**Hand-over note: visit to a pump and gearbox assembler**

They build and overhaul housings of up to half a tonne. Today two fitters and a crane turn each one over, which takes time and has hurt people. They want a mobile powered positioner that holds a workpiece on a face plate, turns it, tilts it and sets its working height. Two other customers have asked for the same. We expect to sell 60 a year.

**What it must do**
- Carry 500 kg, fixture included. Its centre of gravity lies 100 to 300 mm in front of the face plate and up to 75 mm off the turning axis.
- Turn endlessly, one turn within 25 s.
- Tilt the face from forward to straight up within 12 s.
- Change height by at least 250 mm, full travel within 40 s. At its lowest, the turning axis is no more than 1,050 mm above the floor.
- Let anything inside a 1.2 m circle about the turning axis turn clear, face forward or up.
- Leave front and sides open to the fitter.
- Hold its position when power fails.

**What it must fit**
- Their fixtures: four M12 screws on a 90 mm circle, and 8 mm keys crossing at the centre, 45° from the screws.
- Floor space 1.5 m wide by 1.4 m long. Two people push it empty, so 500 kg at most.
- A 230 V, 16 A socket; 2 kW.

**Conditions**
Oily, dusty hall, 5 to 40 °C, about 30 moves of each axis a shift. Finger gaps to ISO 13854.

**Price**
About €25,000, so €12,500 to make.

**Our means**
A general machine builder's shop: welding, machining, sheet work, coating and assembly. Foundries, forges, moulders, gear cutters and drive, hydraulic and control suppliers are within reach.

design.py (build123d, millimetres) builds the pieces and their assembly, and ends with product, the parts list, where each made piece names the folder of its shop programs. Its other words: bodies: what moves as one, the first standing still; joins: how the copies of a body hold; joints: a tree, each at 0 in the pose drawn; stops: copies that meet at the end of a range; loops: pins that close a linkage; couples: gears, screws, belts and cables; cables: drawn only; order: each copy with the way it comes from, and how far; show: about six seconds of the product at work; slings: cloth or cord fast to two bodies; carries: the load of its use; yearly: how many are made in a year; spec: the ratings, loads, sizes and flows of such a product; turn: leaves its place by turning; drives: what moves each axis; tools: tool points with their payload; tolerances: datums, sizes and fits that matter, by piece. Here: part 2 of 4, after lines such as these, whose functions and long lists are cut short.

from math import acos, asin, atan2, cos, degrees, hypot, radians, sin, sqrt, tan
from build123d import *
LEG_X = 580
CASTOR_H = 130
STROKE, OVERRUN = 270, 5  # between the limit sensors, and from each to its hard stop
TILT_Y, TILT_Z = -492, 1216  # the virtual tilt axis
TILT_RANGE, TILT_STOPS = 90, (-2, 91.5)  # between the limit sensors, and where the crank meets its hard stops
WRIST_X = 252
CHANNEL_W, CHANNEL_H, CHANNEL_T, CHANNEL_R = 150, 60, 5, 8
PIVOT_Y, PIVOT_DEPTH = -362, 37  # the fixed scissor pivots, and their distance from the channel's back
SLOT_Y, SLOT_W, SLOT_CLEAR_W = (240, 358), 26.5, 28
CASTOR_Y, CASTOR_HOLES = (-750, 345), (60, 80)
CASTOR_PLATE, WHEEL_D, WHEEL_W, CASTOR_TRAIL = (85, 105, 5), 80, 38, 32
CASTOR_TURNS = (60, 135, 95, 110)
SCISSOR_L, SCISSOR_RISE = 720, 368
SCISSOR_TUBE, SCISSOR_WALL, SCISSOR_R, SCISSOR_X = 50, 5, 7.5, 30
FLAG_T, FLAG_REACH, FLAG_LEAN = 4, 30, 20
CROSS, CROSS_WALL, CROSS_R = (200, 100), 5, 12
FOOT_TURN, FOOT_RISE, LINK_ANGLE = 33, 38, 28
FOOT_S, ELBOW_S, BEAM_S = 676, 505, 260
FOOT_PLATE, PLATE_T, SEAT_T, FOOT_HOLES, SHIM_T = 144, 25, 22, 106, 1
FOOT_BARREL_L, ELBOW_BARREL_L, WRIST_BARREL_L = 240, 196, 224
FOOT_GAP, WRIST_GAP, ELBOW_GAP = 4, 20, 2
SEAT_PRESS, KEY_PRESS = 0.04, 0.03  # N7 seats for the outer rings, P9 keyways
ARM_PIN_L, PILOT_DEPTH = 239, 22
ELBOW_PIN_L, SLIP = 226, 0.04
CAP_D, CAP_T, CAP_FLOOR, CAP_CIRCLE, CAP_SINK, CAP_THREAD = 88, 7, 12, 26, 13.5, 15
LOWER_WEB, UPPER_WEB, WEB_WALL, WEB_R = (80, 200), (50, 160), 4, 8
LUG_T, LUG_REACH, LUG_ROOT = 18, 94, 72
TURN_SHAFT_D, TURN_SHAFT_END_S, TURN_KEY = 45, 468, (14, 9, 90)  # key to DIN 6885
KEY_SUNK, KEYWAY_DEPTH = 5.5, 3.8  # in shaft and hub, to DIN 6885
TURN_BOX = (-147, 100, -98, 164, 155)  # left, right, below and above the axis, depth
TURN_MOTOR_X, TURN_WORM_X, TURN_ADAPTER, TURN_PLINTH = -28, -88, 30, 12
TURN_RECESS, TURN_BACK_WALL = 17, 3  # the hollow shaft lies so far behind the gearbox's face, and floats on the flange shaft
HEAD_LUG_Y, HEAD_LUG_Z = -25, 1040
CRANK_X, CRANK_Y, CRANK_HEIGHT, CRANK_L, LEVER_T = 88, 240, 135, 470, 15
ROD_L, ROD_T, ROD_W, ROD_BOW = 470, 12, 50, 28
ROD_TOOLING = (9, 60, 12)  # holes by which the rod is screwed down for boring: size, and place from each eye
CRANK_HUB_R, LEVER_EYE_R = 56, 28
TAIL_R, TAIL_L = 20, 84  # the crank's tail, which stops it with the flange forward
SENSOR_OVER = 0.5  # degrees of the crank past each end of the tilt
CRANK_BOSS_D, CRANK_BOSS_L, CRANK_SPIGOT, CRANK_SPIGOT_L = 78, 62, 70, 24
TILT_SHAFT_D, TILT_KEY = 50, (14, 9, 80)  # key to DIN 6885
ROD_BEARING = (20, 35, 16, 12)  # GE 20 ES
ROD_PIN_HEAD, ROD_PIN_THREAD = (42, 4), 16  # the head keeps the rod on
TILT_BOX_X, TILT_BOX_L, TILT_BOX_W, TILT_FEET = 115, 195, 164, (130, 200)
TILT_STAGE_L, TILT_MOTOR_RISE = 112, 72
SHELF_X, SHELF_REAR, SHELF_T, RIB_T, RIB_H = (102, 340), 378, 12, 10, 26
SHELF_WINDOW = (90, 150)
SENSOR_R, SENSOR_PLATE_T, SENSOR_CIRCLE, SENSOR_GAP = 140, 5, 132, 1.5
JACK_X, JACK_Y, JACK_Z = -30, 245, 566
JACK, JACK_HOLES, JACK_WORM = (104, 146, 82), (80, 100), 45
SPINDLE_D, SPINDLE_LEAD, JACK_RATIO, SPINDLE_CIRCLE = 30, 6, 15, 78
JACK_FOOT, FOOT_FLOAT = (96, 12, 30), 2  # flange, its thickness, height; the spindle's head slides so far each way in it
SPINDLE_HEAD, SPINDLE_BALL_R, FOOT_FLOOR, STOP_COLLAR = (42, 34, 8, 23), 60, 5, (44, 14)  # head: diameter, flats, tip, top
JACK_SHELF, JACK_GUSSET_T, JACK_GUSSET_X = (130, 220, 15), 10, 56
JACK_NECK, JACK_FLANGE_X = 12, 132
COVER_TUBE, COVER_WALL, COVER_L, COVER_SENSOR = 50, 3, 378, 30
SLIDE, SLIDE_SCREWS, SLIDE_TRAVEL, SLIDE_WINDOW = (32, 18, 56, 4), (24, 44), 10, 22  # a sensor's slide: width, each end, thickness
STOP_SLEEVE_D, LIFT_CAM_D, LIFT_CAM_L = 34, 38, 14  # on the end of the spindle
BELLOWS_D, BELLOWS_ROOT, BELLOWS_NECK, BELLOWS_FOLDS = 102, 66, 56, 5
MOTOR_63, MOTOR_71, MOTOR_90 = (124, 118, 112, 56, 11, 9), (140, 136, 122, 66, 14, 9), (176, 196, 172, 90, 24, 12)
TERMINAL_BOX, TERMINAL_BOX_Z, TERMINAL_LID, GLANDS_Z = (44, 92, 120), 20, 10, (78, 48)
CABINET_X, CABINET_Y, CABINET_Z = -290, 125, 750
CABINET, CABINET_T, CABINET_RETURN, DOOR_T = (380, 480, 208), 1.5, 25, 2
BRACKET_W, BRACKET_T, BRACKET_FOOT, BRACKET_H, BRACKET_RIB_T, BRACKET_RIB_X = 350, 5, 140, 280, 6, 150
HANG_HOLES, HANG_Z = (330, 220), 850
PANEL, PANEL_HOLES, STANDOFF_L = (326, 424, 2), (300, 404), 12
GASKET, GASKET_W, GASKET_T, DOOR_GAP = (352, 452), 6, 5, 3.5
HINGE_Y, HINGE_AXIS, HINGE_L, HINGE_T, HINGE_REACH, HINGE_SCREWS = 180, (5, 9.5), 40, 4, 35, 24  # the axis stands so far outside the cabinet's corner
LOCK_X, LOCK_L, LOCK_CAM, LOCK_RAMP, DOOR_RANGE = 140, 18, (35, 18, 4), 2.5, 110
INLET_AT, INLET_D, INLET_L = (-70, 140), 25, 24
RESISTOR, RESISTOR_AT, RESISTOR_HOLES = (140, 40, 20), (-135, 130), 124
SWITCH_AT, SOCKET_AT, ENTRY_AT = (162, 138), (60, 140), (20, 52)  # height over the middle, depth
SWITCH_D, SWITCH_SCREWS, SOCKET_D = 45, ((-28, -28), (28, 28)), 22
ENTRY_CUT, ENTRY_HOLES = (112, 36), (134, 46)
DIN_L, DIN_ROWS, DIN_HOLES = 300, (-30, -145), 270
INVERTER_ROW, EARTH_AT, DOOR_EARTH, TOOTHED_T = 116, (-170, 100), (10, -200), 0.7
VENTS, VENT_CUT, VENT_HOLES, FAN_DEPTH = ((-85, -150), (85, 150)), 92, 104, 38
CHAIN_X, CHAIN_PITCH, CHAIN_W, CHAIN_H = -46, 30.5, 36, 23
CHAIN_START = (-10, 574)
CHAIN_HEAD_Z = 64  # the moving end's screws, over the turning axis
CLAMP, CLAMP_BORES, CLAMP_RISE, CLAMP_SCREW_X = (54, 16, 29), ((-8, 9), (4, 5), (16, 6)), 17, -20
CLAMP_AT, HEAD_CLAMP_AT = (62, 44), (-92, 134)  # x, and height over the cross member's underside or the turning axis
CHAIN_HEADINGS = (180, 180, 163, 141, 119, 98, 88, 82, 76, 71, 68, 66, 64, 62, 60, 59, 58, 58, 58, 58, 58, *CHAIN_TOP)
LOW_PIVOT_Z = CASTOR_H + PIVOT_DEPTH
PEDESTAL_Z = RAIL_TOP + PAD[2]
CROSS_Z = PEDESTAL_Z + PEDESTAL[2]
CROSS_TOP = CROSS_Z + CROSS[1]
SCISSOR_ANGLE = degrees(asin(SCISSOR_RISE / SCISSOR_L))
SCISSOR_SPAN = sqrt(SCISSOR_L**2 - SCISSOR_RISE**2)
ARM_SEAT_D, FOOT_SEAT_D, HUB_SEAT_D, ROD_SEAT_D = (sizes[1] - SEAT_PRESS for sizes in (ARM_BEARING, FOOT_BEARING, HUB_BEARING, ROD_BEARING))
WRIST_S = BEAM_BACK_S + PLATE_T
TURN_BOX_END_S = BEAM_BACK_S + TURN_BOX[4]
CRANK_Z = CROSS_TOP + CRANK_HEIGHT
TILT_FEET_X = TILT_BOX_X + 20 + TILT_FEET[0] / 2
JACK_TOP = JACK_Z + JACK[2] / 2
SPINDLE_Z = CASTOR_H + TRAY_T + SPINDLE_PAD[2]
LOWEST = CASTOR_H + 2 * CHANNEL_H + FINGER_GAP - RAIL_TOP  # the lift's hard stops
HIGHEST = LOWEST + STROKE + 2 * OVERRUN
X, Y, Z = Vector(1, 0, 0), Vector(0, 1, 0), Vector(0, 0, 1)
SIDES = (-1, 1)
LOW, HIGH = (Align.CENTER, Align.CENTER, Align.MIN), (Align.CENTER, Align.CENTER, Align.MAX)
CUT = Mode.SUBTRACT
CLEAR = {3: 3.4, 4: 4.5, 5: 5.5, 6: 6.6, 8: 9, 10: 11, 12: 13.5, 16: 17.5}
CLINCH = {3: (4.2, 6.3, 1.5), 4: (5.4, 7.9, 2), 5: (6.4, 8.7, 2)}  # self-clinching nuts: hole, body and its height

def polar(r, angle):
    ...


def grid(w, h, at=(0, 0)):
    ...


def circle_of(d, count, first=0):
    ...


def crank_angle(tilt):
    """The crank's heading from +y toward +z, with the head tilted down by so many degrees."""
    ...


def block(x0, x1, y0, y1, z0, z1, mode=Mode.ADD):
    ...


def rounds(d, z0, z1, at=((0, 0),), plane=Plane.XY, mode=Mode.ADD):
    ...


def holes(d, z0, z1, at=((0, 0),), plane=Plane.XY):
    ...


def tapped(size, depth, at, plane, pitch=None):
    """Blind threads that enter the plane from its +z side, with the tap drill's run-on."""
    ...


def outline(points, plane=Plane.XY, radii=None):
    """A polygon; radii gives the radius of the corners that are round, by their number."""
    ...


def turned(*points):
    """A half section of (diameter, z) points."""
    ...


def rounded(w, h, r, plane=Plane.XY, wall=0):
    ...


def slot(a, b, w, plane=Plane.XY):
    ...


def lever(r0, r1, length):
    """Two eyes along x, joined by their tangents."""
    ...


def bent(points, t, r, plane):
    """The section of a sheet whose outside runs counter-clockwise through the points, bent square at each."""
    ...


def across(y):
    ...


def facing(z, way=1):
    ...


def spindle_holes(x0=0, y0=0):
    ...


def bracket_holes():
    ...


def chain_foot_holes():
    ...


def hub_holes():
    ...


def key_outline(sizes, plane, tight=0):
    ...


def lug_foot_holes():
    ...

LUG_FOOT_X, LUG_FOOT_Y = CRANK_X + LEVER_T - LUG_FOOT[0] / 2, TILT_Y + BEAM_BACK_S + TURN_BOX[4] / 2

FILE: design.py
# ================================================================ Tilt drive
def make_crank():
    with BuildPart() as part:
        extrude(lever(CRANK_HUB_R, LEVER_EYE_R, CRANK_L), LEVER_T)
        extrude(Rot(0, 0, 180) * lever(CRANK_HUB_R, TAIL_R, TAIL_L), LEVER_T)
        holes(CRANK_SPIGOT + 0.2, 0, LEVER_T)
        holes(ROD_BEARING[0], 0, LEVER_T, [(CRANK_L, 0)])
    return part.part


def crank_boss_points():
    top, d = CRANK_BOSS_L + CRANK_SPIGOT_L, TILT_SHAFT_D
    return [(d + 2, 0), (CRANK_BOSS_D - 2, 0), (CRANK_BOSS_D, 1), (CRANK_BOSS_D, CRANK_BOSS_L), (CRANK_SPIGOT, CRANK_BOSS_L), (CRANK_SPIGOT, top - 1), (CRANK_SPIGOT - 2, top), (d + 2, top), (d, top - 1), (d, 1)]


KEYWAY_TO = TILT_SHAFT_D / 2 + KEYWAY_DEPTH


def make_crank_boss():
    with BuildPart() as part:
        revolve(turned(*crank_boss_points()), Axis.Z)
        block(0, KEYWAY_TO, -TILT_KEY[0] / 2, TILT_KEY[0] / 2, 0, CRANK_BOSS_L + CRANK_SPIGOT_L, CUT)
        holes(8, 0, CRANK_BOSS_D, [(0, CRANK_BOSS_L / 2)], Plane.YZ)
    return part.part


def rod_tooling_holes():
    return [(x, ROD_TOOLING[2]) for x in (ROD_TOOLING[1], ROD_L - ROD_TOOLING[1])]


def make_coupling_rod():
    """Bowed, so that it passes under the head beam."""
    with BuildPart() as part:
        with BuildSketch():
            with BuildLine(mode=Mode.PRIVATE):
                middle = ThreePointArc((0, 0), (ROD_L / 2, ROD_BOW), (ROD_L, 0))
            SlotArc(middle, ROD_W)
        extrude(amount=ROD_T)
        holes(ROD_SEAT_D, 0, ROD_T, [(0, 0), (ROD_L, 0)])
        holes(ROD_TOOLING[0], 0, ROD_T, rod_tooling_holes())
        with Locations((0, 0, ROD_T), (ROD_L, 0, ROD_T)):
            Cone(ROD_SEAT_D / 2, ROD_SEAT_D / 2 + 0.5, 0.5, align=HIGH, mode=CUT)
    return part.part


ROD_PIN_L = ROD_BEARING[2] + LEVER_T - 0.5


def rod_pin_points():
    d, (head, t) = ROD_BEARING[0] - 0.02, ROD_PIN_HEAD
    return [(0, -t), (head - 1, -t), (head, 0.5 - t), (head, 0), (d, 0), (d, ROD_PIN_L - 1), (d - 2, ROD_PIN_L), (0, ROD_PIN_L)]


def make_rod_pin():
    with BuildPart() as part:
        revolve(turned(*rod_pin_points()), Axis.Z)
        tapped(8, ROD_PIN_THREAD, [(0, 0)], facing(ROD_PIN_L))
    return part.part


def make_rod_ball():
    with BuildPart() as part:
        Sphere(14.57)
        Box(40, 40, ROD_BEARING[2], mode=Mode.INTERSECT)
        holes(ROD_BEARING[0], -10, 10)
    return part.part


def make_rod_race():
    with BuildPart() as part:
        Cylinder(ROD_BEARING[1] / 2, ROD_BEARING[3])
        Sphere(14.6, mode=CUT)
    return part.part


def tilt_foot_holes():
    return grid(*TILT_FEET, (TILT_FEET_X, CRANK_Y))


def make_tilt_shelf():
    """x and y as in the machine."""
    with BuildPart() as part:
        block(SHELF_X[0], SHELF_X[1], CROSS[0] / 2, SHELF_REAR, 0, SHELF_T)
        holes(12, 0, SHELF_T, tilt_foot_holes())
        extrude(rounded(*SHELF_WINDOW, 20, Plane.XY.shift_origin((TILT_FEET_X, CRANK_Y, 0))), SHELF_T, mode=CUT)
    return part.part


def rib(*horn):
    """It lies on the cross member's top and back; x is the machine's y, and y = 0 the cross member's top."""
    back = CROSS[0] / 2
    points = [(-70, 0), (back, 0), (back, -70), (back + 50, -36), (SHELF_REAR, -20), (SHELF_REAR, 4), (250, RIB_H), *horn, (40, RIB_H), (-70, 5)]
    with BuildPart() as part:
        extrude(outline(points, radii={1: CROSS_R, 3: 40, 6: 40, len(points) - 2: 40, **({7: 5, 10: 3, 11: 20} if horn else {})}), RIB_T)
    return part.part


def make_shelf_rib():
    return rib()


def crank_flank(heading, r, length, side, reach):
    """On the rib: the point of a flank of the crank's arm or tail that lies so far from where it leaves the hub."""
    normal = heading + side * degrees(acos((CRANK_HUB_R - r) / length))
    (y, z), (dy, dz) = polar(CRANK_HUB_R, normal), polar(reach, normal - side * 90)
    return CRANK_Y + y + dy, CRANK_HEIGHT + z + dz


def make_stop_rib():
    """The shelf's rib in the crank's plane: the arm lands on top of its horn, and the tail against the horn's back."""
    tail = [crank_flank(crank_angle(TILT_STOPS[0]) + 180, TAIL_R, TAIL_L, -1, reach) for reach in (90, 50)]
    arm = [crank_flank(crank_angle(TILT_STOPS[1]), LEVER_EYE_R, CRANK_L, 1, reach) for reach in (64, 96)]
    root = tail[0][0] + (tail[0][0] - tail[1][0]) * (RIB_H - tail[0][1]) / (tail[0][1] - tail[1][1])
    return rib((root, RIB_H), tail[1], *arm, (CROSS[0] / 2 + 10, RIB_H))


def sensor_angles():
    """The crank's edge reaches a sensor just past each end of the tilt."""
    half_width = CRANK_HUB_R - (CRANK_HUB_R - LEVER_EYE_R) * SENSOR_R / CRANK_L
    beyond = degrees(asin(half_width / SENSOR_R)) + SENSOR_OVER
    return crank_angle(0) - beyond, crank_angle(TILT_RANGE) + beyond


def sensor_places():
    return [polar(SENSOR_R, angle) for angle in sensor_angles()]


def sensor_plate_holes():
    return circle_of(SENSOR_CIRCLE, 4, 45)


def make_sensor_plate():
    """x and y are the machine's y and z, about the crank's axis."""
    with BuildPart() as part:
        with BuildSketch():
            Circle(86)
            for angle in sensor_angles():
                with Locations(Rot(0, 0, angle) * Pos(SENSOR_R / 2, 0)):
                    SlotCenterToCenter(SENSOR_R, 40)
        extrude(amount=SENSOR_PLATE_T)
        holes(84, 0, SENSOR_PLATE_T)
        holes(CLEAR[6], 0, SENSOR_PLATE_T, sensor_plate_holes())
        holes(12, 0, SENSOR_PLATE_T, sensor_places())
    return part.part


def make_limit_sensor():
    """Inductive, M12 x 1; its face is z = 0."""
    with BuildPart() as part:
        rounds(12, 0, 40)
        rounds(9, 40, 46)
    return part.part


# ================================================================ Lift drive
JACK_SHELF_Y = CROSS[0] / 2 + JACK_SHELF[1] / 2


def jack_shelf_holes():
    return grid(*JACK_HOLES, (0, JACK_Y - JACK_SHELF_Y))


def make_jack_shelf():
    w, l, t = JACK_SHELF
    with BuildPart() as part:
        extrude(outline([(-w / 2, -l / 2), (w / 2, -l / 2), (w / 2, l / 2), (-w / 2, l / 2)], radii={2: 10, 3: 10}), t)
        holes(42, 0, t, [(0, JACK_Y - JACK_SHELF_Y)])
        holes(CLEAR[10], 0, t, jack_shelf_holes())
    return part.part


def make_jack_gusset():
    h = CROSS_TOP - CROSS_R - JACK_TOP - JACK_SHELF[2]
    with BuildPart() as part:
        extrude(outline([(0, 0), (JACK_SHELF[1] - 15, 0), (JACK_SHELF[1] - 15, 12), (30, h), (0, h)]), JACK_GUSSET_T)
    return part.part


def cover_sensors():
    """The lower edge of the spindle's cam reaches the first at the top of the lift, its upper edge the second at the bottom."""
    return [COVER_SENSOR, COVER_SENSOR + LIFT_CAM_L + STROKE]


def slide_holes():
    """Each slide's screws lie toward the middle of the tube."""
    return [(0, z + way * reach) for z, way in zip(cover_sensors(), (1, -1)) for reach in SLIDE_SCREWS]


def make_cover_tube():
    with BuildPart() as part:
        extrude(rounded(COVER_TUBE, COVER_TUBE, 2 * COVER_WALL, wall=COVER_WALL), COVER_L)
        holes(SLIDE_WINDOW, 0, -COVER_TUBE, [(0, z) for z in cover_sensors()], across(0))
        holes(5, 0, -COVER_TUBE, slide_holes(), across(0))
    return part.part


def make_sensor_slide():
    """It carries a limit sensor of the lift, at the origin, and is set along the cover tube."""
    w, a, b, t = SLIDE
    with BuildPart() as part:
        extrude(rounded(a + b, w, 4, Plane.XY.shift_origin(((b - a) / 2, 0, 0))), t)
        holes(12, 0, t)
        for x in SLIDE_SCREWS:
            extrude(slot((x - SLIDE_TRAVEL / 2, 0), (x + SLIDE_TRAVEL / 2, 0), CLEAR[5]), t, mode=CUT)
    return part.part


def make_cover_cap():
    with BuildPart() as part:
        extrude(rounded(COVER_TUBE - 2, COVER_TUBE - 2, 2 * COVER_WALL - 1), COVER_WALL)
    return part.part


def make_jack_case():
    """About the spindle, at the height of the worm, which lies along x in front of it."""
    w, l, h = JACK
    worm = Plane.YZ.shift_origin((0, -JACK_WORM, 0))
    with BuildPart() as part:
        extrude(rounded(w, l, 8, Plane.XY.shift_origin((0, -8, 0))), h / 2, both=True)
        rounds(BELLOWS_NECK, -h / 2 - JACK_NECK, 0)
        rounds(70, 0, JACK_FLANGE_X, plane=worm)
        rounds(140, JACK_FLANGE_X - 10, JACK_FLANGE_X, plane=worm)
        holes(SPINDLE_D + 0.1, -h, h)
        holes(70, -14, 14)
        holes(44.06, -32, 32)
        holes(25, -24, 24, plane=worm)
        holes(20.06, -44, 60, plane=worm)
        holes(54, 58, JACK_FLANGE_X, plane=worm)
        holes(10, h / 2 - 20, h / 2, grid(*JACK_HOLES))
    return part.part


def make_jack_nut():
    """Worm wheel and load nut in one, with the safety nut under it."""
    with BuildPart() as part:
        rounds(44, -31.95, 31.95)
        rounds(66, -12, 12)
        holes(44.1, -22, -20)
        rounds(38, -22, -20)
        holes(SPINDLE_D + 0.1, -32, 32)
    return part.part


def make_jack_worm():
    """Along z, with the safety coupling that takes the motor's shaft and slips at the jack's rated force."""
    with BuildPart() as part:
        rounds(20, -43.95, 64)
        rounds(23.6, -23.95, 23.95)
        rounds(48, 62, JACK_FLANGE_X - 6)
        holes(MOTOR_90[4] + 0.1, JACK_FLANGE_X - 41, JACK_FLANGE_X)
    return part.part


def spindle_ball(mode):
    with Locations((0, 0, SPINDLE_HEAD[2] + SPINDLE_BALL_R)):
        Sphere(SPINDLE_BALL_R, mode=mode)


def make_spindle():
    """z = 0 is the underside of its foot. The head is crowned, with two flats that take the torque; a collar and a sleeve stop the lift within the jack; the cam works the limit sensors."""
    d, flats, tip, top = SPINDLE_HEAD
    low, high = JACK_Z - JACK[2] / 2 - JACK_NECK - SPINDLE_Z + LOWEST, JACK_TOP - SPINDLE_Z + HIGHEST
    cam = high - OVERRUN + JACK_SHELF[2] + COVER_SENSOR
    collar = [(SPINDLE_D, low - STOP_COLLAR[1]), (STOP_COLLAR[0], low - STOP_COLLAR[1]), (STOP_COLLAR[0], low), (SPINDLE_D, low)]
    end = [(SPINDLE_D, high), (STOP_SLEEVE_D, high), (STOP_SLEEVE_D, cam), (LIFT_CAM_D, cam), (LIFT_CAM_D, cam + LIFT_CAM_L), (0, cam + LIFT_CAM_L)]
    with BuildPart() as part:
        rounds(d, tip - 1, top)
        spindle_ball(Mode.INTERSECT)
        Box(flats, 2 * d, 2 * top, align=LOW, mode=Mode.INTERSECT)
        revolve(turned((0, top), (SPINDLE_D, top), *collar, *end), Axis.Z)
    return part.part


def make_jack_seat():
    """The lined ball seat on which the spindle rocks; it slides on the floor of the foot."""
    with BuildPart() as part:
        rounds(SPINDLE_HEAD[1], FOOT_FLOOR, SPINDLE_HEAD[2] + 4)
        spindle_ball(CUT)
    return part.part


def make_jack_foot():
    """It holds the spindle's head with room to rock and to slide, so that the frames' sag puts no bending into the spindle."""
    (flange, t, h), (d, flats, _, top), play = JACK_FOOT, SPINDLE_HEAD, 2 * FOOT_FLOAT
    with BuildPart() as part:
        revolve(turned((0, 0), (flange, 0), (flange, t), (BELLOWS_NECK, t), (BELLOWS_NECK, h), (0, h)), Axis.Z)
        with BuildSketch(facing(FOOT_FLOOR)):
            Circle((d + play) / 2)
            Rectangle(flats + play, 2 * d, mode=Mode.INTERSECT)
        extrude(amount=top + 1 - FOOT_FLOOR, mode=CUT)
        holes(SPINDLE_D + play, top, h)
        holes(8, 0, t, spindle_holes())
    return part.part


def make_bellows():
    low, high = JACK_FOOT[1], JACK_Z - JACK[2] / 2 - SPINDLE_Z - 2
    steps = [7] * 8 + [(high - low - 20 - 56) / (2 * BELLOWS_FOLDS)] * (2 * BELLOWS_FOLDS - 1)  # its weight closes the lowest folds
    folds = [((BELLOWS_ROOT if k % 2 else BELLOWS_D - 12 * (k < 8)) - 2, low + 10 + sum(steps[:k + 1])) for k in range(len(steps))]
    inner = [(BELLOWS_NECK, low), (BELLOWS_NECK, low + 10), *folds, (BELLOWS_NECK, high - 10), (BELLOWS_NECK, high)]
    with BuildPart() as part:
        revolve(turned(*inner, *[(d + 2, z) for d, z in inner[::-1]]), Axis.Z)
    return part.part


# ================================================================ Motors and gearboxes, bought
def motor_glands(sizes):
    """For power and brake, and for the encoder, as (x, z)."""
    return [(-sizes[0] / 2 - 24, z) for z in GLANDS_Z]


def motor_housing(sizes):
    """The flange is z = 0; the terminal box is on -x, with its two glands toward +y."""
    d, length, _, rotor, shaft, cable = sizes
    depth, w, l = TERMINAL_BOX
    x0, z0 = -d / 2, TERMINAL_BOX_Z
    lid = Plane((x0 - 2 - depth, 0, z0 + l / 2), x_dir=Y, z_dir=X)
    with BuildPart() as part:
        rounds(d - 22, 0, length)
        rounds(d - 14, 0, 12)
        rounds(d - 3, length - 6, length + 6)
        with Locations((0, 0, 14)), PolarLocations(d / 2 - 8, 28):
            Box(12, 3, length - 20, align=LOW)
        lugs = circle_of(d - 18, 4, 45)
        rounds(14, 0, 16, lugs)
        for x, y in lugs:
            hexagon(10, 16, 21, at=(x, y))
        block(x0 - 4, -d / 2 + 16, -30, 30, 30, length - 20)
        extrude(rounded(w, l, 8, Plane((x0 - 2, 0, z0 + l / 2), x_dir=Y, z_dir=X)), -depth)
        extrude(rounded(w, l, 8, lid.offset(TERMINAL_LID), 1), 1, mode=CUT)
        rounds(7, -2, 0, grid(w - 16, l - 16), lid)
        rounds(14, z0 - 14, z0 + l + 14, [(x0 - 26, -14)])
        glands = motor_glands(sizes)
        for side, reach in ((1, 18), (-1, 6)):
            rounds(22, -side * w / 2, -side * (w / 2 + reach), glands, across(0))
        extrude(rounded(w - 8, l - 8, 4, Plane((x0 - 8, 0, z0 + l / 2), x_dir=Y, z_dir=X)), 10 - depth, mode=CUT)
        holes(cable + 1, 0, -w, glands[:1], across(0))
        holes(6, 0, -w, glands[1:], across(0))
        holes(rotor + 0.6, 22, length - 18)
        holes(shaft + 6.06, 0, length + 6)
    return part.part


def motor_rotor(sizes, reach, pinion):
    """Shaft, rotor and fan; the pinion ends at z = -reach."""
    d, length, cowl, rotor, shaft, _ = sizes
    with BuildPart() as part:
        rounds(shaft + 6, 0, length + 6)
        rounds(rotor, 22.05, length - 18.05)
        rounds(pinion, -reach, 0)
        rounds(shaft, length, length + cowl - 14)
        rounds(d - 50, length + cowl - 38, length + cowl - 35)
        with Locations((0, 0, length + cowl - 36)), PolarLocations(d / 4 - 3, 7):
            Box(d / 2 - 30, 2, 18, align=LOW)
    return part.part


def motor_brake(sizes):
    """Spring-applied; it stands on the motor's end shield."""
    d, length, _, _, shaft, _ = sizes
    with BuildPart() as part:
        rounds(d - 44, length + 6, length + 46)
        holes(d, length + 14, length + 16)
        rounds(d - 52, length + 14, length + 16)
        holes(shaft + 1, length, length + 46)
    return part.part


def motor_encoder(sizes):
    _, length, _, _, shaft, _ = sizes
    with BuildPart() as part:
        rounds(50, length + 46, length + 70)
        holes(shaft + 1, length + 46, length + 70)
    return part.part


def motor_cowl(sizes):
    d, length, cowl = sizes[:3]
    top, r = length + cowl, d / 2
    points = [(r - 1.5, length), (r, length), (r, top - 26), (r - 18, top), (0, top), (0, top - 1.5), (r - 18.8, top - 1.5), (r - 1.5, top - 26.5)]
    with BuildPart() as part:
        revolve(outline(points, Plane.XZ, {2: 30, 3: 10, 6: 8.5, 7: 28.5}), Axis.Z)
        revolve(turned((d - 1, length), (d + 2, length), (d + 2, length + 2), (d - 1, length + 4)), Axis.Z)
        with Locations((0, 0, length + 8)), PolarLocations(r + 1, 4, 45):
            Cylinder(3.5, 3, rotation=(0, 90, 0))
        for count, at in ((8, 0.3), (14, 0.52)):
            holes(r / 6, top - 3, top, circle_of(d * at, count))
    return part.part


TURN_MID = TURN_BOX[4] / 2


def turn_lug_holes():
    return [(LUG_FOOT_X + x, -TURN_MID - y) for x, y in lug_foot_holes()]


def chain_head_holes():
    return [(CHAIN_X + s * 10, CHAIN_HEAD_Z) for s in SIDES]


def head_clamp_hole():
    return HEAD_CLAMP_AT[0] - CLAMP_SCREW_X, HEAD_CLAMP_AT[1]


def make_turn_gearbox():
    """Its face is z = 0 against the beam, and it runs toward -z; y is up."""
    left, right, low, high, depth = TURN_BOX
    upright = Plane((0, 0, 0), x_dir=X, z_dir=Y)
    worm, motor = [(TURN_WORM_X, TURN_MID)], [(TURN_MOTOR_X, TURN_MID)]
    with BuildPart() as part:
        block(left, right, low, high, -depth, 0)
        fillet(part.edges(), 4)
        block(left, 46, high - 4, high + TURN_ADAPTER, -depth + 3, -3)
        extrude(rounded(46 - left, depth - 6, 1.5, upright.shift_origin(((left + 46) / 2, 0, -TURN_MID)).offset(high + TURN_ADAPTER / 2), 1), 1, mode=CUT)
        rounds(MOTOR_71[0] + 6, high, high + TURN_ADAPTER + TURN_PLINTH, motor, upright)
        block(left - 3, left + 2, -66, 66, -depth + 8, -8)
        for x0, x1 in ((-130, -72), (24, 84)):
            block(x0, x1, 62, 112, -22, 0, CUT)
            block(x0, x1, -84, -64, -22, 0, CUT)
        rounds(HUB_SEAT_D - SLIP, 0, 4)
        holes(150, -TURN_MID - 18, -TURN_MID + 18)
        rounds(92, -depth - 3, -depth)
        holes(70.06, TURN_BACK_WALL - depth, 0)
        holes(89, -TURN_RECESS, 4)
        holes(30, -40, 40, worm, upright)
        holes(20.06, -80, high, worm, upright)
        holes(106, high - 34, high - 10, worm, upright)
        holes(24, high - 36, high + TURN_ADAPTER + TURN_PLINTH, motor, upright)
        holes(8, -16, 0, hub_holes())
        holes(8, -10, 0, [(-77, 132), (-25, 132)])
        holes(8, left - 3, left + 8, [(90, -14), (90, 14 - depth)], Plane.YZ)
        holes(10, low, low + 18, [(x, -z) for x, z in turn_lug_holes()], upright)
        holes(6, -depth, 12 - depth, chain_head_holes())
        holes(5, -depth, 12 - depth, [head_clamp_hole()])
    return part.part


def make_turn_hollow_shaft():
    """With its worm wheel."""
    depth = TURN_BOX[4]
    with BuildPart() as part:
        rounds(70, TURN_BACK_WALL + 1 - depth, -TURN_RECESS)
        rounds(147, -TURN_MID - 17.95, -TURN_MID + 17.95)
        holes(TURN_SHAFT_D, -depth, 0)
        block(0, TURN_SHAFT_D / 2 + KEYWAY_DEPTH, -TURN_KEY[0] / 2, TURN_KEY[0] / 2, -depth, 0, CUT)
    return part.part


def make_turn_worm():
    """With the wheel of the helical first stage."""
    high = TURN_BOX[3]
    with BuildPart() as part:
        rounds(20, -79.95, high - 0.05)
        rounds(28, -38, 38)
        rounds(102, high - 32, high - 12)
    return part.part


def make_tilt_gearbox():
    """Along +x from its face, about the output shaft."""
    w, l, h, up = TILT_BOX_W / 2, TILT_BOX_L, CRANK_HEIGHT, TILT_MOTOR_RISE
    feet = [(x - TILT_BOX_X, y - CRANK_Y) for x, y in tilt_foot_holes()]
    lay = [(0, 84)]
    with BuildPart() as part:
        extrude(outline([(-w, 10 - h), (w, 10 - h), (w, 110), (-w, 110)], Plane.YZ, {2: 50, 3: 50}), l)
        block(0, l, -w - 30, w + 30, -h, 14 - h)
        for z in (-70, -30, 10, 50):
            block(6, l - 4, -w - 6, w + 6, z - 3, z + 3)
        for y in (-22, 22):
            block(6, l - 4, y - 3, y + 3, 100, 115)
        extrude(outline([(-w - 3, -96), (w + 3, -96), (w + 3, 113), (-w - 3, 113)], Plane.YZ.offset(l), {2: 30, 3: 30}), 20)
        extrude(outline([(-60, -46), (60, -46), (60, up + 60), (-60, up + 60)], Plane.YZ.offset(l + 20), {0: 12, 1: 12, 2: 55, 3: 55}), TILT_STAGE_L - 20)
        rounds(22, 14 - h, 52 - h, [(l - 12, s * (w + 10)) for s in SIDES])
        for place in grid(2 * w - 20, 100, (0, 10)):
            hexagon(13, 20, 25, at=place, plane=Plane.YZ.offset(l))
        holes(CLEAR[12], -h, 14 - h, feet)
        holes(60.06, 0, 130, plane=Plane.YZ)
        holes(146, 40, 84, plane=Plane.YZ)
        holes(26, 38, 86, lay, Plane.YZ)
        holes(18.06, 14, 150, lay, Plane.YZ)
        holes(50, 140, 176, lay, Plane.YZ)
        holes(14, 140, l + TILT_STAGE_L, [(0, up)], Plane.YZ)
        holes(6, 0, 14, sensor_plate_holes(), Plane.YZ)
    return part.part


TILT_SHAFT_L = TILT_BOX_X - CRANK_X + CRANK_BOSS_L - 1
TILT_SHOULDER = TILT_BOX_X - CRANK_X - CRANK_SPIGOT_L
TILT_KEY_Z = -(TILT_SHAFT_L + TILT_SHOULDER) / 2


def make_tilt_output_shaft():
    """Along z from the gearbox's face, with its last wheel; the shaft's end is 50 k6, with the keyway on +x."""
    d = TILT_SHAFT_D
    with BuildPart() as part:
        revolve(turned((0, -TILT_SHAFT_L), (d - 2, -TILT_SHAFT_L), (d, 1 - TILT_SHAFT_L), (d, -TILT_SHOULDER), (60, -TILT_SHOULDER), (60, 40.05), (143, 40.05), (143, 83.95), (60, 83.95), (60, 129), (0, 129)), Axis.Z)
        x = TILT_SHAFT_D / 2 - KEY_SUNK
        extrude(key_outline(TILT_KEY, Plane.YZ.offset(x).shift_origin((x, 0, TILT_KEY_Z)), KEY_PRESS), 10, mode=CUT)
        holes(16, -TILT_SHAFT_L, 34 - TILT_SHAFT_L)
    return part.part


def make_tilt_pinion_shaft():
    with BuildPart() as part:
        rounds(18, 14.05, 142)
        rounds(24, 38.05, 85.95)
        rounds(46, 141, 160)
    return part.part


# ================================================================ Cabinet; its pieces lie with x toward the machine's -x, y up and z rearward
def hang_holes():
    return grid(*HANG_HOLES, (0, HANG_Z - CABINET_Z))


def switch_holes():
    return [(SWITCH_AT[0] + u, SWITCH_AT[1] + v) for u, v in SWITCH_SCREWS]


def entry_holes():
    return grid(*ENTRY_HOLES, ENTRY_AT)


def hinge_screws():
    return [y + s * HINGE_SCREWS / 2 for y in (-HINGE_Y, HINGE_Y) for s in SIDES]


HINGE_X, HINGE_Z = -CABINET[0] / 2 - HINGE_AXIS[0], CABINET[2] + HINGE_AXIS[1]
DOOR_Z = CABINET[2] + DOOR_GAP + DOOR_T


def wall_hinge_holes():
    return [(y, HINGE_Z - HINGE_REACH) for y in hinge_screws()]


def door_hinge_holes():
    return [(HINGE_X + HINGE_REACH, y) for y in hinge_screws()]


def resistor_holes():
    return [(RESISTOR_AT[0] + s * RESISTOR_HOLES / 2, RESISTOR_AT[1]) for s in SIDES]


def make_cabinet_shell():
    w, h, depth = CABINET
    a, t = w / 2, CABINET_T
    points = [(CABINET_RETURN - a, depth), (-a, depth), (-a, 0), (a, 0), (a, depth), (a - CABINET_RETURN, depth)]
    with BuildPart() as part:
        extrude(bent(points, t, t, across(0)), h / 2 - t, both=True)
        holes(CLINCH[5][0], 0, t, hang_holes())
        holes(8.7, 0, t, grid(*PANEL_HOLES))
        holes(CLINCH[4][0], -a, t - a, wall_hinge_holes(), Plane.YZ)
        holes(4, -a, t - a, resistor_holes(), Plane.YZ)
        holes(INLET_D + 0.3, a - t, a, [INLET_AT], Plane.YZ)
        holes(SWITCH_D + 1, a - t, a, [SWITCH_AT], Plane.YZ)
        holes(CLINCH[3][0], a - t, a, switch_holes(), Plane.YZ)
        holes(SOCKET_D + 0.3, a - t, a, [SOCKET_AT], Plane.YZ)
        holes(6, a - t, a, [EARTH_AT], Plane.YZ)
        extrude(rounded(*ENTRY_CUT, 4, Plane.YZ.offset(-a).shift_origin((-a, *ENTRY_AT))), t, mode=CUT)
        holes(CLINCH[3][0], -a, t - a, entry_holes(), Plane.YZ)
    return part.part


def make_cabinet_lid():
    """It lies on z = 0, with y along the cabinet's depth; its flange closes the door's frame."""
    w, _, depth = CABINET
    t, half = CABINET_T, w / 2 - CABINET_RETURN - 0.5
    with BuildPart() as part:
        extrude(outline([(-w / 2, 0), (w / 2, 0), (w / 2, depth), (-w / 2, depth)], radii=dict.fromkeys(range(4), 2 * t)), t)
        block(-half - 2, half + 2, depth - 5, depth, 0, t, CUT)
        extrude(bent([(depth - 8, 0), (depth, 0), (depth, CABINET_RETURN)], t, t, Plane.YZ), half, both=True)
    return part.part


def make_cabinet_door():
    with BuildPart() as part:
        extrude(rounded(CABINET[0] - 4, CABINET[1] - 4, 5), DOOR_T)
        holes(CLINCH[4][0], 0, DOOR_T, door_hinge_holes())
        holes(SOCKET_D + 0.3, 0, DOOR_T, [(LOCK_X, 0)])
        for x, y in VENTS:
            extrude(rounded(VENT_CUT, VENT_CUT, 3, Plane.XY.shift_origin((x, y, 0))), DOOR_T, mode=CUT)
        holes(CLINCH[3][0], 0, DOOR_T, vent_holes())
        holes(6, 0, DOOR_T, [DOOR_EARTH])
    return part.part


def make_door_gasket():
    """Drawn at its free height, from the door's inside at z = 0."""
    with BuildPart() as part:
        extrude(rounded(*GASKET, GASKET_W + 2, wall=GASKET_W), -GASKET_T)
    return part.part


def hinge_knuckle(z0, z1):
    rounds(2 * HINGE_AXIS[0], z0, z1)


def make_hinge_leaf():
    """On the cabinet's wall, with the outer knuckles and the pin; the pin is z, and +y runs forward along the wall."""
    h, face = HINGE_L / 2, HINGE_AXIS[0]
    with BuildPart() as part:
        block(face - HINGE_T, face, 0, HINGE_REACH + 8, -h, h)
        hinge_knuckle(-h, h)
        holes(2 * face + 1, -h / 2, h / 2)
        rounds(5, -h, h)
        holes(CLEAR[4], 0, face, [(HINGE_REACH, s * HINGE_SCREWS / 2) for s in SIDES], Plane.YZ)
    return part.part


def make_hinge_flap():
    """On the door, with the middle knuckle."""
    h, face = HINGE_L / 2, HINGE_Z - DOOR_Z
    with BuildPart() as part:
        block(HINGE_AXIS[0] + 2, HINGE_REACH + 8, face - HINGE_T, face, -h, h)
        block(0, HINGE_REACH, face - HINGE_T, face, 0.05 - h / 2, h / 2 - 0.05)
        hinge_knuckle(0.05 - h / 2, h / 2 - 0.05)
        holes(5.06, -h, h)
        holes(CLEAR[4], -face, face, [(HINGE_REACH, s * HINGE_SCREWS / 2) for s in SIDES], across(0))
    return part.part


def make_lock_housing():
    """The door's outside is z = 0."""
    with BuildPart() as part:
        rounds(SOCKET_D, -LOCK_L, 0)
        revolve(turned((0, 0), (28, 0), (28, 2), (25, 5), (0, 5)), Axis.Z)
        holes(12.06, -LOCK_L, 5)
        holes(17, -3, 5)
    return part.part


def make_lock_insert():
    """Turned by a double-bit key; its square takes the cam."""
    with BuildPart() as part:
        rounds(12, -LOCK_L - 0.05, 0)
        rounds(16.8, -2.95, 0)
        rounds(5, 0, 4.5)
        block(-1.5, 1.5, -6, 6, 0, 4.5)
        block(-4, 4, -4, 4, 0.1 - LOCK_L - LOCK_CAM[2], -LOCK_L)
        holes(5, -LOCK_L - LOCK_CAM[2], 6 - LOCK_L)
    return part.part


def make_lock_cam():
    """Cranked, so that its tongue bears behind the door's frame and keeps the gasket squeezed."""
    (reach, w, t), seat, frame = LOCK_CAM, -LOCK_L - 0.05, CABINET[2] - CABINET_T - DOOR_Z
    side = [(-w / 2, seat), (-w / 2, seat - t), (18 + t, seat - t), (18 + t, frame - t), (reach, frame - t), (reach, frame), (18, frame), (18, seat)]
    with BuildPart() as part:
        extrude(outline(side, across(0), {2: t, 6: t}), w / 2, both=True)
        for s in SIDES:  # the ramps that draw the door in
            extrude(outline([(s * 3, frame), (s * w / 2, frame), (s * w / 2, frame - LOCK_RAMP)], Plane.YZ.offset(18 + t)), reach, mode=CUT)
        block(-4, 4, -4, 4, seat - t, seat, CUT)
    return part.part


def make_braking_resistor():
    """In a ribbed aluminium case, along x; the wall is z = 0."""
    l, w, h = RESISTOR
    with BuildPart() as part:
        block(-l / 2, l / 2, -w / 2, w / 2, 0, 2)
        block(18 - l / 2, l / 2 - 18, -w / 2, w / 2, 0, h)
        with Locations((0, 0, h)), GridLocations(1, 7, 1, 5):
            Box(l, 3, 3, align=HIGH, mode=CUT)
        holes(CLEAR[4], 0, 2, [(s * RESISTOR_HOLES / 2, 0) for s in SIDES])
    return part.part


def vent_holes():
    return [p for middle in VENTS for p in grid(VENT_HOLES, VENT_HOLES, middle)]

def vent(fan):
    """A grille with its filter frame, and a fan of that depth behind it; the door's outside is z = 0."""
    with BuildPart() as part:
        extrude(rounded(VENT_HOLES + 12, VENT_HOLES + 12, 5), 6)
        extrude(rounded(VENT_CUT - 1, VENT_CUT - 1, 3), -max(fan, 8))
        holes(VENT_CUT - 6, -max(fan, 8), 0)
        with GridLocations(1, 10, 1, 8):
            Box(VENT_CUT - 10, 6, 6, align=LOW, mode=CUT)
        holes(CLEAR[3], 0, 6, grid(VENT_HOLES, VENT_HOLES))
        if fan:
            rounds(34, -fan, 0)
            with Locations((0, 0, 14 - fan)), PolarLocations(28, 7):
                Box(26, 20, 1.2, rotation=(40, 0, 0))
    return part.part


# The control gear: x, and width, height and depth
INVERTERS = {"Lift inverter": (-96, (108, 128, 140)), "Tilt inverter": (0, (68, 128, 118)), "Turn inverter": (76, (68, 128, 118)), "Mains filter": (138, (44, 128, 50))}
DIN_GEAR = {"Circuit breaker": (132, 0, (36, 85, 70)), "Inverter breaker": (102, 0, (18, 85, 70)), "Brake breaker": (60, 0, (18, 85, 70)), "Contactor": (25, 0, (45, 70, 78)),
            "Safety relay": (-60, 0, (22.5, 99, 112)), "Two-hand relay": (-86, 0, (22.5, 99, 112)), "Power supply": (-122, 0, (40, 90, 100)),
            "Terminal strip": (75, 1, (150, 56, 46)), "Brake rectifier": (-14, 1, (22.5, 80, 70)), "Controller": (-114, 1, (72, 90, 62))}


def drive_holes(x, sizes):
    return [(x, INVERTER_ROW + s * (sizes[1] / 2 + 7)) for s in SIDES]


def gear_holes():
    return [p for x, sizes in INVERTERS.values() for p in drive_holes(x, sizes)] + [(s * DIN_HOLES / 2, y) for y in DIN_ROWS for s in SIDES]


def make_mounting_panel():
    with BuildPart() as part:
        extrude(rounded(*PANEL[:2], 5), PANEL[2])
        holes(7.5, 0, PANEL[2], grid(*PANEL_HOLES))
        holes(CLINCH[4][0], 0, PANEL[2], gear_holes())
    return part.part


def make_din_rail():  # EN 60715 TH 35-7.5
    half = [(12.5, 1), (12.5, 7.5), (17.5, 7.5), (17.5, 6.5), (13.5, 6.5), (13.5, 0)]
    with BuildPart() as part:
        extrude(outline(half + [(-y, z) for y, z in half[::-1]], Plane.YZ), DIN_L / 2, both=True)
        holes(5.2, 0, 1, [(s * DIN_HOLES / 2, 0) for s in SIDES])
    return part.part


def drive_case(sizes):
    w, h, depth = sizes
    with BuildPart() as part:
        block(-w / 2, w / 2, -h / 2 - 14, h / 2 + 14, 0, 3)
        extrude(rounded(w, h, 3), depth)
        with Locations((0, 0, 6)), GridLocations(9, 1, int(w / 9) - 1, 1):
            Box(5, h, depth / 4, align=LOW, mode=CUT)
        block(-w / 2 + 4, w / 2 - 4, -h / 2, 22 - h / 2, depth - 16, depth, CUT)
        holes(CLEAR[4], 0, 3, [(0, s * (h / 2 + 7)) for s in SIDES])
    return part.part


def din_case(sizes):
    """Its foot clips round the rail's edges; the panel is z = 0."""
    w, h, depth = sizes
    with BuildPart() as part:
        block(-w / 2, w / 2, -h / 2, h / 2, 3, depth - 18)
        block(-w / 2, w / 2, -h / 4, h / 4, depth - 18, depth)
        extrude(outline([(-17.5, 7.5), (-17.5, 6.5), (-16.9, 6.5), (-16.9, 5.5), (-18.4, 3), (18.4, 3), (16.9, 5.5), (16.9, 6.5), (17.5, 6.5), (17.5, 7.5)], Plane.YZ), w, both=True, mode=CUT)
        for y in (-20.5, -16.3):  # the sprung catch
            block(-w, w, y - 1.2, y + 0.8, 7.5 * (y > -17), 26, CUT)
        holes(4, depth - 24, depth, [(x * 7.5, s * 3 * h / 8) for s in SIDES for x in range(-int(w / 15 - 0.5), int(w / 15 - 0.5) + 1)])
    return part.part


def make_main_switch():
    """The wall's outside is z = 0."""
    with BuildPart() as part:
        extrude(rounded(70, 70, 5), 10)
        rounds(SWITCH_D, -60, 0)
        holes(CLEAR[3], 0, 10, SWITCH_SCREWS)
        holes(6.5, 4, 10, SWITCH_SCREWS)
        holes(12.06, -10, 10)
        holes(18, -14, -10)
    return part.part


def make_switch_knob():
    with BuildPart() as part:
        rounds(17, -13.9, -10.05)
        rounds(12, -11, 11)
        revolve(turned((0, 10.05), (58, 10.05), (56, 17), (0, 17)), Axis.Z)
        extrude(rounded(14, 54, 5, facing(17)), 9)
    return part.part


def make_pendant_socket():
    with BuildPart() as part:
        rounds(SOCKET_D, -24, 0)
        rounds(36, 0, 4)
        rounds(30, 4, 22)
        holes(22, 8, 22)
        block(-1.5, 1.5, 8, 12, 8, 20)
    return part.part


ENTRY_PORTS = [(x, y) for y in (-8, 9) for x in (-45, -27, -9, 9, 27, 45)]
LIFT_PORT = 3


def make_cable_entry():
    with BuildPart() as part:
        extrude(rounded(148, 60, 8), 6)
        holes(10, 0, 6, ENTRY_PORTS)
        holes(MOTOR_90[5] + 1, 0, 6, [ENTRY_PORTS[LIFT_PORT]])
        holes(CLEAR[3], 0, 6, grid(*ENTRY_HOLES))
    return part.part


def make_mains_inlet():
    """The wall's outside is z = 0."""
    with BuildPart() as part:
        rounds(INLET_D, -INLET_L, 0)
        rounds(33, 0, 3)
        holes(19, -10, 3)
        block(-1.5, 1.5, 7, 11, -10, 1)
        holes(10, -INLET_L, 10 - INLET_L)
    return part.part


BRACKET_FACE = across(CABINET_Y - BRACKET_T)


def bracket_hang_holes():
    return grid(*HANG_HOLES, (0, HANG_Z - CROSS_TOP))


def make_cabinet_bracket():
    """y as in the machine; it stands on z = 0."""
    with BuildPart() as part:
        extrude(bent([(CABINET_Y - BRACKET_FOOT, 0), (CABINET_Y, 0), (CABINET_Y, BRACKET_H)], BRACKET_T, CHANNEL_R, Plane.YZ), BRACKET_W / 2, both=True)
        holes(CLEAR[5], 0, BRACKET_T, bracket_holes())
        holes(CLEAR[5], -BRACKET_T, 0, bracket_hang_holes(), BRACKET_FACE)
    return part.part


def make_bracket_rib():
    """The inside corner of the bracket is the origin; x runs forward."""
    h = BRACKET_H - BRACKET_T - 6
    with BuildPart() as part:
        extrude(outline([(12, 0), (105, 0), (105, 5), (26, 70), (26, h - 10), (16, h), (0, h), (0, 12)], radii={3: 20}), BRACKET_RIB_T)
    return part.part


# ================================================================ Cable chain, bought
def chain_cheeks(length, female, male):
    """Along x between two pivots on z: sockets at the origin, pins at the far end."""
    w, h = CHAIN_W / 2, CHAIN_H
    for s in SIDES:
        if female:
            extrude(slot((0, 0), (length - h / 2 - 0.5 - h / 2, 0), h, facing(s * (w - 2), s)), 2)
            holes(8.2, s * (w - 2), s * w)
        if male:
            block(h / 2 + 0.5, length, -h / 2, h / 2, s * (w - 4.2), s * (w - 2.2))
            rounds(h, s * (w - 4.2), s * (w - 2.2), [(length, 0)])
            rounds(8, s * (w - 2.2), s * w, [(length, 0)])


def make_chain_link():  # the stops that limit its bend are left off
    w, h, p = CHAIN_W / 2, CHAIN_H / 2, CHAIN_PITCH
    with BuildPart() as part:
        chain_cheeks(p, True, True)
        block(h + 0.5, p - h - 0.5, -h, h, -w, w)
        block(0, p, 2 - h, h - 2, 4.2 - w, w - 4.2, CUT)
    return part.part


def make_chain_foot():
    """The fixed end: its pins are the origin, and it is screwed up against y = up."""
    w, h, up = CHAIN_W / 2, CHAIN_H / 2, CROSS_Z - CHAIN_START[1]
    with BuildPart() as part:
        for s in SIDES:
            rounds(2 * h, s * (w - 4.2), s * (w - 2.2))
            rounds(8, s * (w - 2.2), s * w)
            block(0, 48, -h, h, s * (w - 4.2), s * (w - 2.2))
            block(h + 3, 48, 0, up, s * (w - 4.2), s * (w - 2.2))
        block(h + 3, 48, up - 4, up, -w, w)
        holes(CLEAR[5], -up, 0, [(y - CHAIN_START[0], 0) for _, y in chain_foot_holes()], across(0))
    return part.part


def chain_points():
    points = [CHAIN_START]
    for heading in CHAIN_HEADINGS:
        dy, dz = polar(CHAIN_PITCH, heading)
        points.append((points[-1][0] + dy, points[-1][1] + dz))
    return points


def make_chain_head():
    """The moving end: its sockets are the origin, and it is screwed to the gearbox's back."""
    w, h = CHAIN_W / 2, CHAIN_H / 2
    y, z = chain_points()[-1]
    back, rise = TILT_Y + TURN_BOX_END_S - y, TILT_Z + CHAIN_HEAD_Z - z
    with BuildPart() as part:
        for s in SIDES:
            rounds(2 * h, s * (w - 2), s * (w + 4))
            extrude(outline([(2 - h, 0), (h - 2, 0), (back + 4, rise + 14), (back, rise + 14), (back, rise - 14)], facing(s * (w + 2.5))), 2, both=True)
            holes(8.2, s * (w - 2), s * (w + 0.2))
        block(back, back + 4, rise - 14, rise + 14, -w - 4.5, w + 4.5)
        holes(CLEAR[6], back, back + 4, [(rise, x - CHAIN_X) for x, _ in chain_head_holes()], Plane.YZ)
    return part.part


def make_cable_clamp():
    with BuildPart() as part:
        extrude(rounded(*CLAMP[:2], 3), CLAMP[2])
        for x, d in CLAMP_BORES:
            holes(d, -CLAMP[1], CLAMP[1], [(x, CLAMP_RISE)], across(0))
        holes(CLEAR[5], 0, CLAMP[2], [(CLAMP_SCREW_X, 0)])
    return part.part


# ================================================================ Standard parts
def hexagon(flats, z0, z1, mode=Mode.ADD, at=(0, 0), plane=Plane.XY):
    extrude(outline([(x + at[0], y + at[1]) for x, y in circle_of(flats / cos(radians(30)), 6)], plane.offset(z0)), z1 - z0, mode=mode)


def shank(d, length):
    return [(d, -length + 0.6), (d - 1.2, -length), (0, -length)]


def cap_screw(d, length):
    head, socket = {4: (7, 3), 5: (8.5, 4), 6: (10, 5), 8: (13, 6), 10: (16, 8), 12: (18, 10), 16: (24, 14)}[d]
    with BuildPart() as part:
        revolve(turned((0, d), (head - 0.2 * d, d), (head, 0.9 * d), (head, 0), (d, 0), *shank(d, length)), Axis.Z)
        hexagon(socket, 0.45 * d, d, CUT)
    return part.part


def sunk_screw(d, length):
    with BuildPart() as part:
        revolve(turned((0, 0), (2.24 * d, 0), (d, -0.62 * d), *shank(d, length)), Axis.Z)
        hexagon(4, -0.43 * d, 0, CUT)
    return part.part


def button_screw(d, length):
    head, high, socket = {3: (5.7, 1.65, 2), 4: (7.6, 2.2, 2.5), 5: (9.5, 2.75, 3), 6: (10.5, 3.3, 4), 8: (14, 4.4, 5)}[d]
    with BuildPart() as part:
        revolve(turned((0, high), (0.45 * head, high), (0.8 * head, 0.62 * high), (head, 0.15 * high), (head, 0), (d, 0), *shank(d, length)), Axis.Z)
        hexagon(socket, 0.4 * high, high, CUT)
    return part.part


def hex_bolt(d, length):
    flats, high = {8: (13, 5.3), 12: (18, 7.5)}[d]
    with BuildPart() as part:
        revolve(turned((0, 0), (d, 0), *shank(d, length)), Axis.Z)
        hexagon(flats, 0, high)
    return part.part


def set_screw(d, length):
    with BuildPart() as part:
        revolve(turned((0, 0), (d, 0), *shank(d, length)), Axis.Z)
        hexagon(d / 2, -0.5 * d, 0, CUT)
    return part.part


def thin_nut(d, flats, high):
    with BuildPart() as part:
        hexagon(flats, 0, high)
        holes(d, 0, high)
    return part.part


def plain_ring(outer, bore, z0, z1):
    with BuildPart() as part:
        rounds(outer, z0, z1)
        holes(bore, z0, z1)
    return part.part


def dowel(d, length):
    with BuildPart() as part:
        revolve(turned((0, 0), (d - 2, 0), (d, 1), (d, length - 1), (d - 2, length), (0, length)), Axis.Z)
    return part.part


def stud(d, length):
    with BuildPart() as part:
        revolve(turned((0, 0), (d, 0), (d, length - 0.1 * d), (0.8 * d, length), (0, length)), Axis.Z)
    return part.part


def make_toothed_washer():
    with BuildPart() as part:
        rounds(11, 0, TOOTHED_T)
        holes(6.4, 0, TOOTHED_T)
        with PolarLocations(5.3, 12):
            Box(2, 0.6, TOOTHED_T, align=LOW, mode=CUT)
    return part.part


def clinch_nut(d):
    hole, body, high = CLINCH[d]
    with BuildPart() as part:
        rounds(hole, -0.9, 0)
        rounds(body, 0, high)
        holes(d, -1, high)
    return part.part


# ================================================================ Places
def at(origin, z=Z, x=None):
    z = Vector(z)
    return Plane(origin, x_dir=x if x is not None else (X if abs(z.normalized().X) < 0.5 else Y), z_dir=z).location


def each(place, points, z=0):
    return [place * Pos(x, y, z) for x, y in points]


def slope(angle):
    """The direction in the y-z plane at this heading from +y toward +z."""
    return Vector(0, *polar(1, angle))


FLIP = Rot(180, 0, 0)


def centre(side):
    """Where the three pivots of an arm meet."""
    return Vector(side * WRIST_X, TILT_Y, TILT_Z)


def foot_axis(side):
    flat, down = polar(1, FOOT_RISE)
    y, x = polar(flat, FOOT_TURN)
    return Vector(side * x, y, -down)


def elbow_axis(side):
    """LINK_ANGLE from both the foot's axis and the wrist's, on the inner side."""
    foot = foot_axis(side)
    middle = (foot + Y).normalized()
    near = cos(radians(LINK_ANGLE)) / middle.dot(Y)
    return middle * near - foot.cross(Y).normalized() * side * sqrt(1 - near**2)


def pivot(side, axis, toward, s):
    """On a pivot at distance s: z away from the centre, x toward the link's other pivot."""
    return at(centre(side) + axis * s, axis, toward - axis * toward.dot(axis))


def foot(side, s):
    """On the foot pivot: z toward the centre, y up the slope."""
    axis = foot_axis(side)
    return at(centre(side) + axis * s, -axis, axis.cross(Z))


def wrist(side, s):
    return at(centre(side) + Y * s, Y)


def head(s):
    """On the turning axis: z forward, y up."""
    return at((0, TILT_Y + s, TILT_Z), -Y)


def elbow(side, s):
    return pivot(side, elbow_axis(side), foot_axis(side), s)


def barrels():
    """Each barrel's place and length: feet, elbows, wrists, left before right."""
    return ([(foot(s, FOOT_S - FOOT_GAP), FOOT_BARREL_L) for s in SIDES] + [(elbow(s, ELBOW_S - ELBOW_BARREL_L / 2), ELBOW_BARREL_L) for s in SIDES]
            + [(wrist(s, WRIST_S + WRIST_GAP), WRIST_BARREL_L) for s in SIDES])


def barrel_ends(depth):
    return [end * Pos(0, 0, depth) for place, length in barrels() for end in (place, place * Pos(0, 0, length) * FLIP)]


def arm_pins():
    return [foot(s, FOOT_S) for s in SIDES] + [wrist(s, WRIST_S) for s in SIDES]


def pivot_caps():
    return [p * Pos(0, 0, ARM_PIN_L + SHIM_T + CAP_FLOOR) for p in arm_pins()]


def bearing_ends(depth):
    """The ends of the barrels that take the smaller bearing."""
    return [end for k, end in enumerate(barrel_ends(depth)) if k not in (0, 2)]


def foot_roots(depth):
    return barrel_ends(depth)[0:4:2]


def elbow_ends(reach):
    return [elbow(s, ELBOW_S) * turn * Pos(0, 0, reach) for s in SIDES for turn in (FLIP, Rot(0, 0, 0))]


def elbow_caps():
    return elbow_ends(LOWER_WEB[1] / 2 + LUG_T + SHIM_T + CAP_T)


SCISSOR_MID = Vector(0, PIVOT_Y + SCISSOR_SPAN / 2, LOW_PIVOT_Z + SCISSOR_RISE / 2)
ARMS = [(s, k) for k in (1, -1) for s in SIDES]  # k is 1 for the inner arms, which rise toward the rear


def scissor(side, k, along=0, out=0):
    """On a scissor arm: x toward its rear end, z outward, from the middle of the leg."""
    way = slope(k * SCISSOR_ANGLE)
    return at(SCISSOR_MID + way * along + X * side * (LEG_X + out), X * side, way)


def boss_ends(along, length):
    return [scissor(s, k, along) * turn * Pos(0, 0, length / 2) for s, k in ARMS for turn in (Rot(0, 0, 0), FLIP)]


def scissor_pins():
    """The four fixed pins, which go in from the left, then the two centre pins; x points along the flag."""
    fixed = [at((s * LEG_X - CHANNEL_W / 2, PIVOT_Y, z), X, slope(FLAG_LEAN) * -way) for way, z in ((1, LOW_PIVOT_Z), (-1, LOW_PIVOT_Z + SCISSOR_RISE)) for s in SIDES]
    return fixed + [scissor(s, -1, 0, SCISSOR_X + SCISSOR_TUBE / 2) * Rot(0, 180, 0) for s in SIDES]


def castors():
    return [Pos(s * LEG_X, y, CASTOR_H) for s in SIDES for y in CASTOR_Y]


def forks():
    return [p * Rot(0, 0, a) for p, a in zip(castors(), CASTOR_TURNS)]


def wheels():
    return [p * Pos(CASTOR_TRAIL, 0, WHEEL_D / 2 - CASTOR_H) * Rot(90, 0, 0) for p in forks()]


def track_plates():
    inside = CHANNEL_W / 2 - CHANNEL_T
    return [at((s * LEG_X + w * inside, sum(SLOT_Y) / 2, z), X * -w) for z in (LOW_PIVOT_Z, LOW_PIVOT_Z + SCISSOR_RISE) for s in SIDES for w in SIDES]


def pedestals():
    return [Pos(s * LEG_X, 0, PEDESTAL_Z) for s in SIDES]


CRANK_WAY = slope(crank_angle(0))
CRANK_TIP = Vector(0, CRANK_Y, CRANK_Z) + CRANK_WAY * CRANK_L
HEAD_LUG = Vector(0, HEAD_LUG_Y, HEAD_LUG_Z)
ROD_X = CRANK_X + LEVER_T + ROD_BEARING[2] / 2
TILT_SENSOR_X, LIFT_SENSOR_R = CRANK_X + LEVER_T + SENSOR_GAP, LIFT_CAM_D / 2 + SENSOR_GAP
JACK_AT = Pos(JACK_X, JACK_Y, JACK_Z)
TILT_BOX_AT = Pos(TILT_BOX_X, CRANK_Y, CRANK_Z)
LIFT_MOTOR = at((JACK_X + JACK_FLANGE_X, JACK_Y - JACK_WORM, JACK_Z), X, -Y)
TILT_MOTOR = at((TILT_BOX_X + TILT_BOX_L + TILT_STAGE_L, CRANK_Y, CRANK_Z + TILT_MOTOR_RISE), X, -Y)
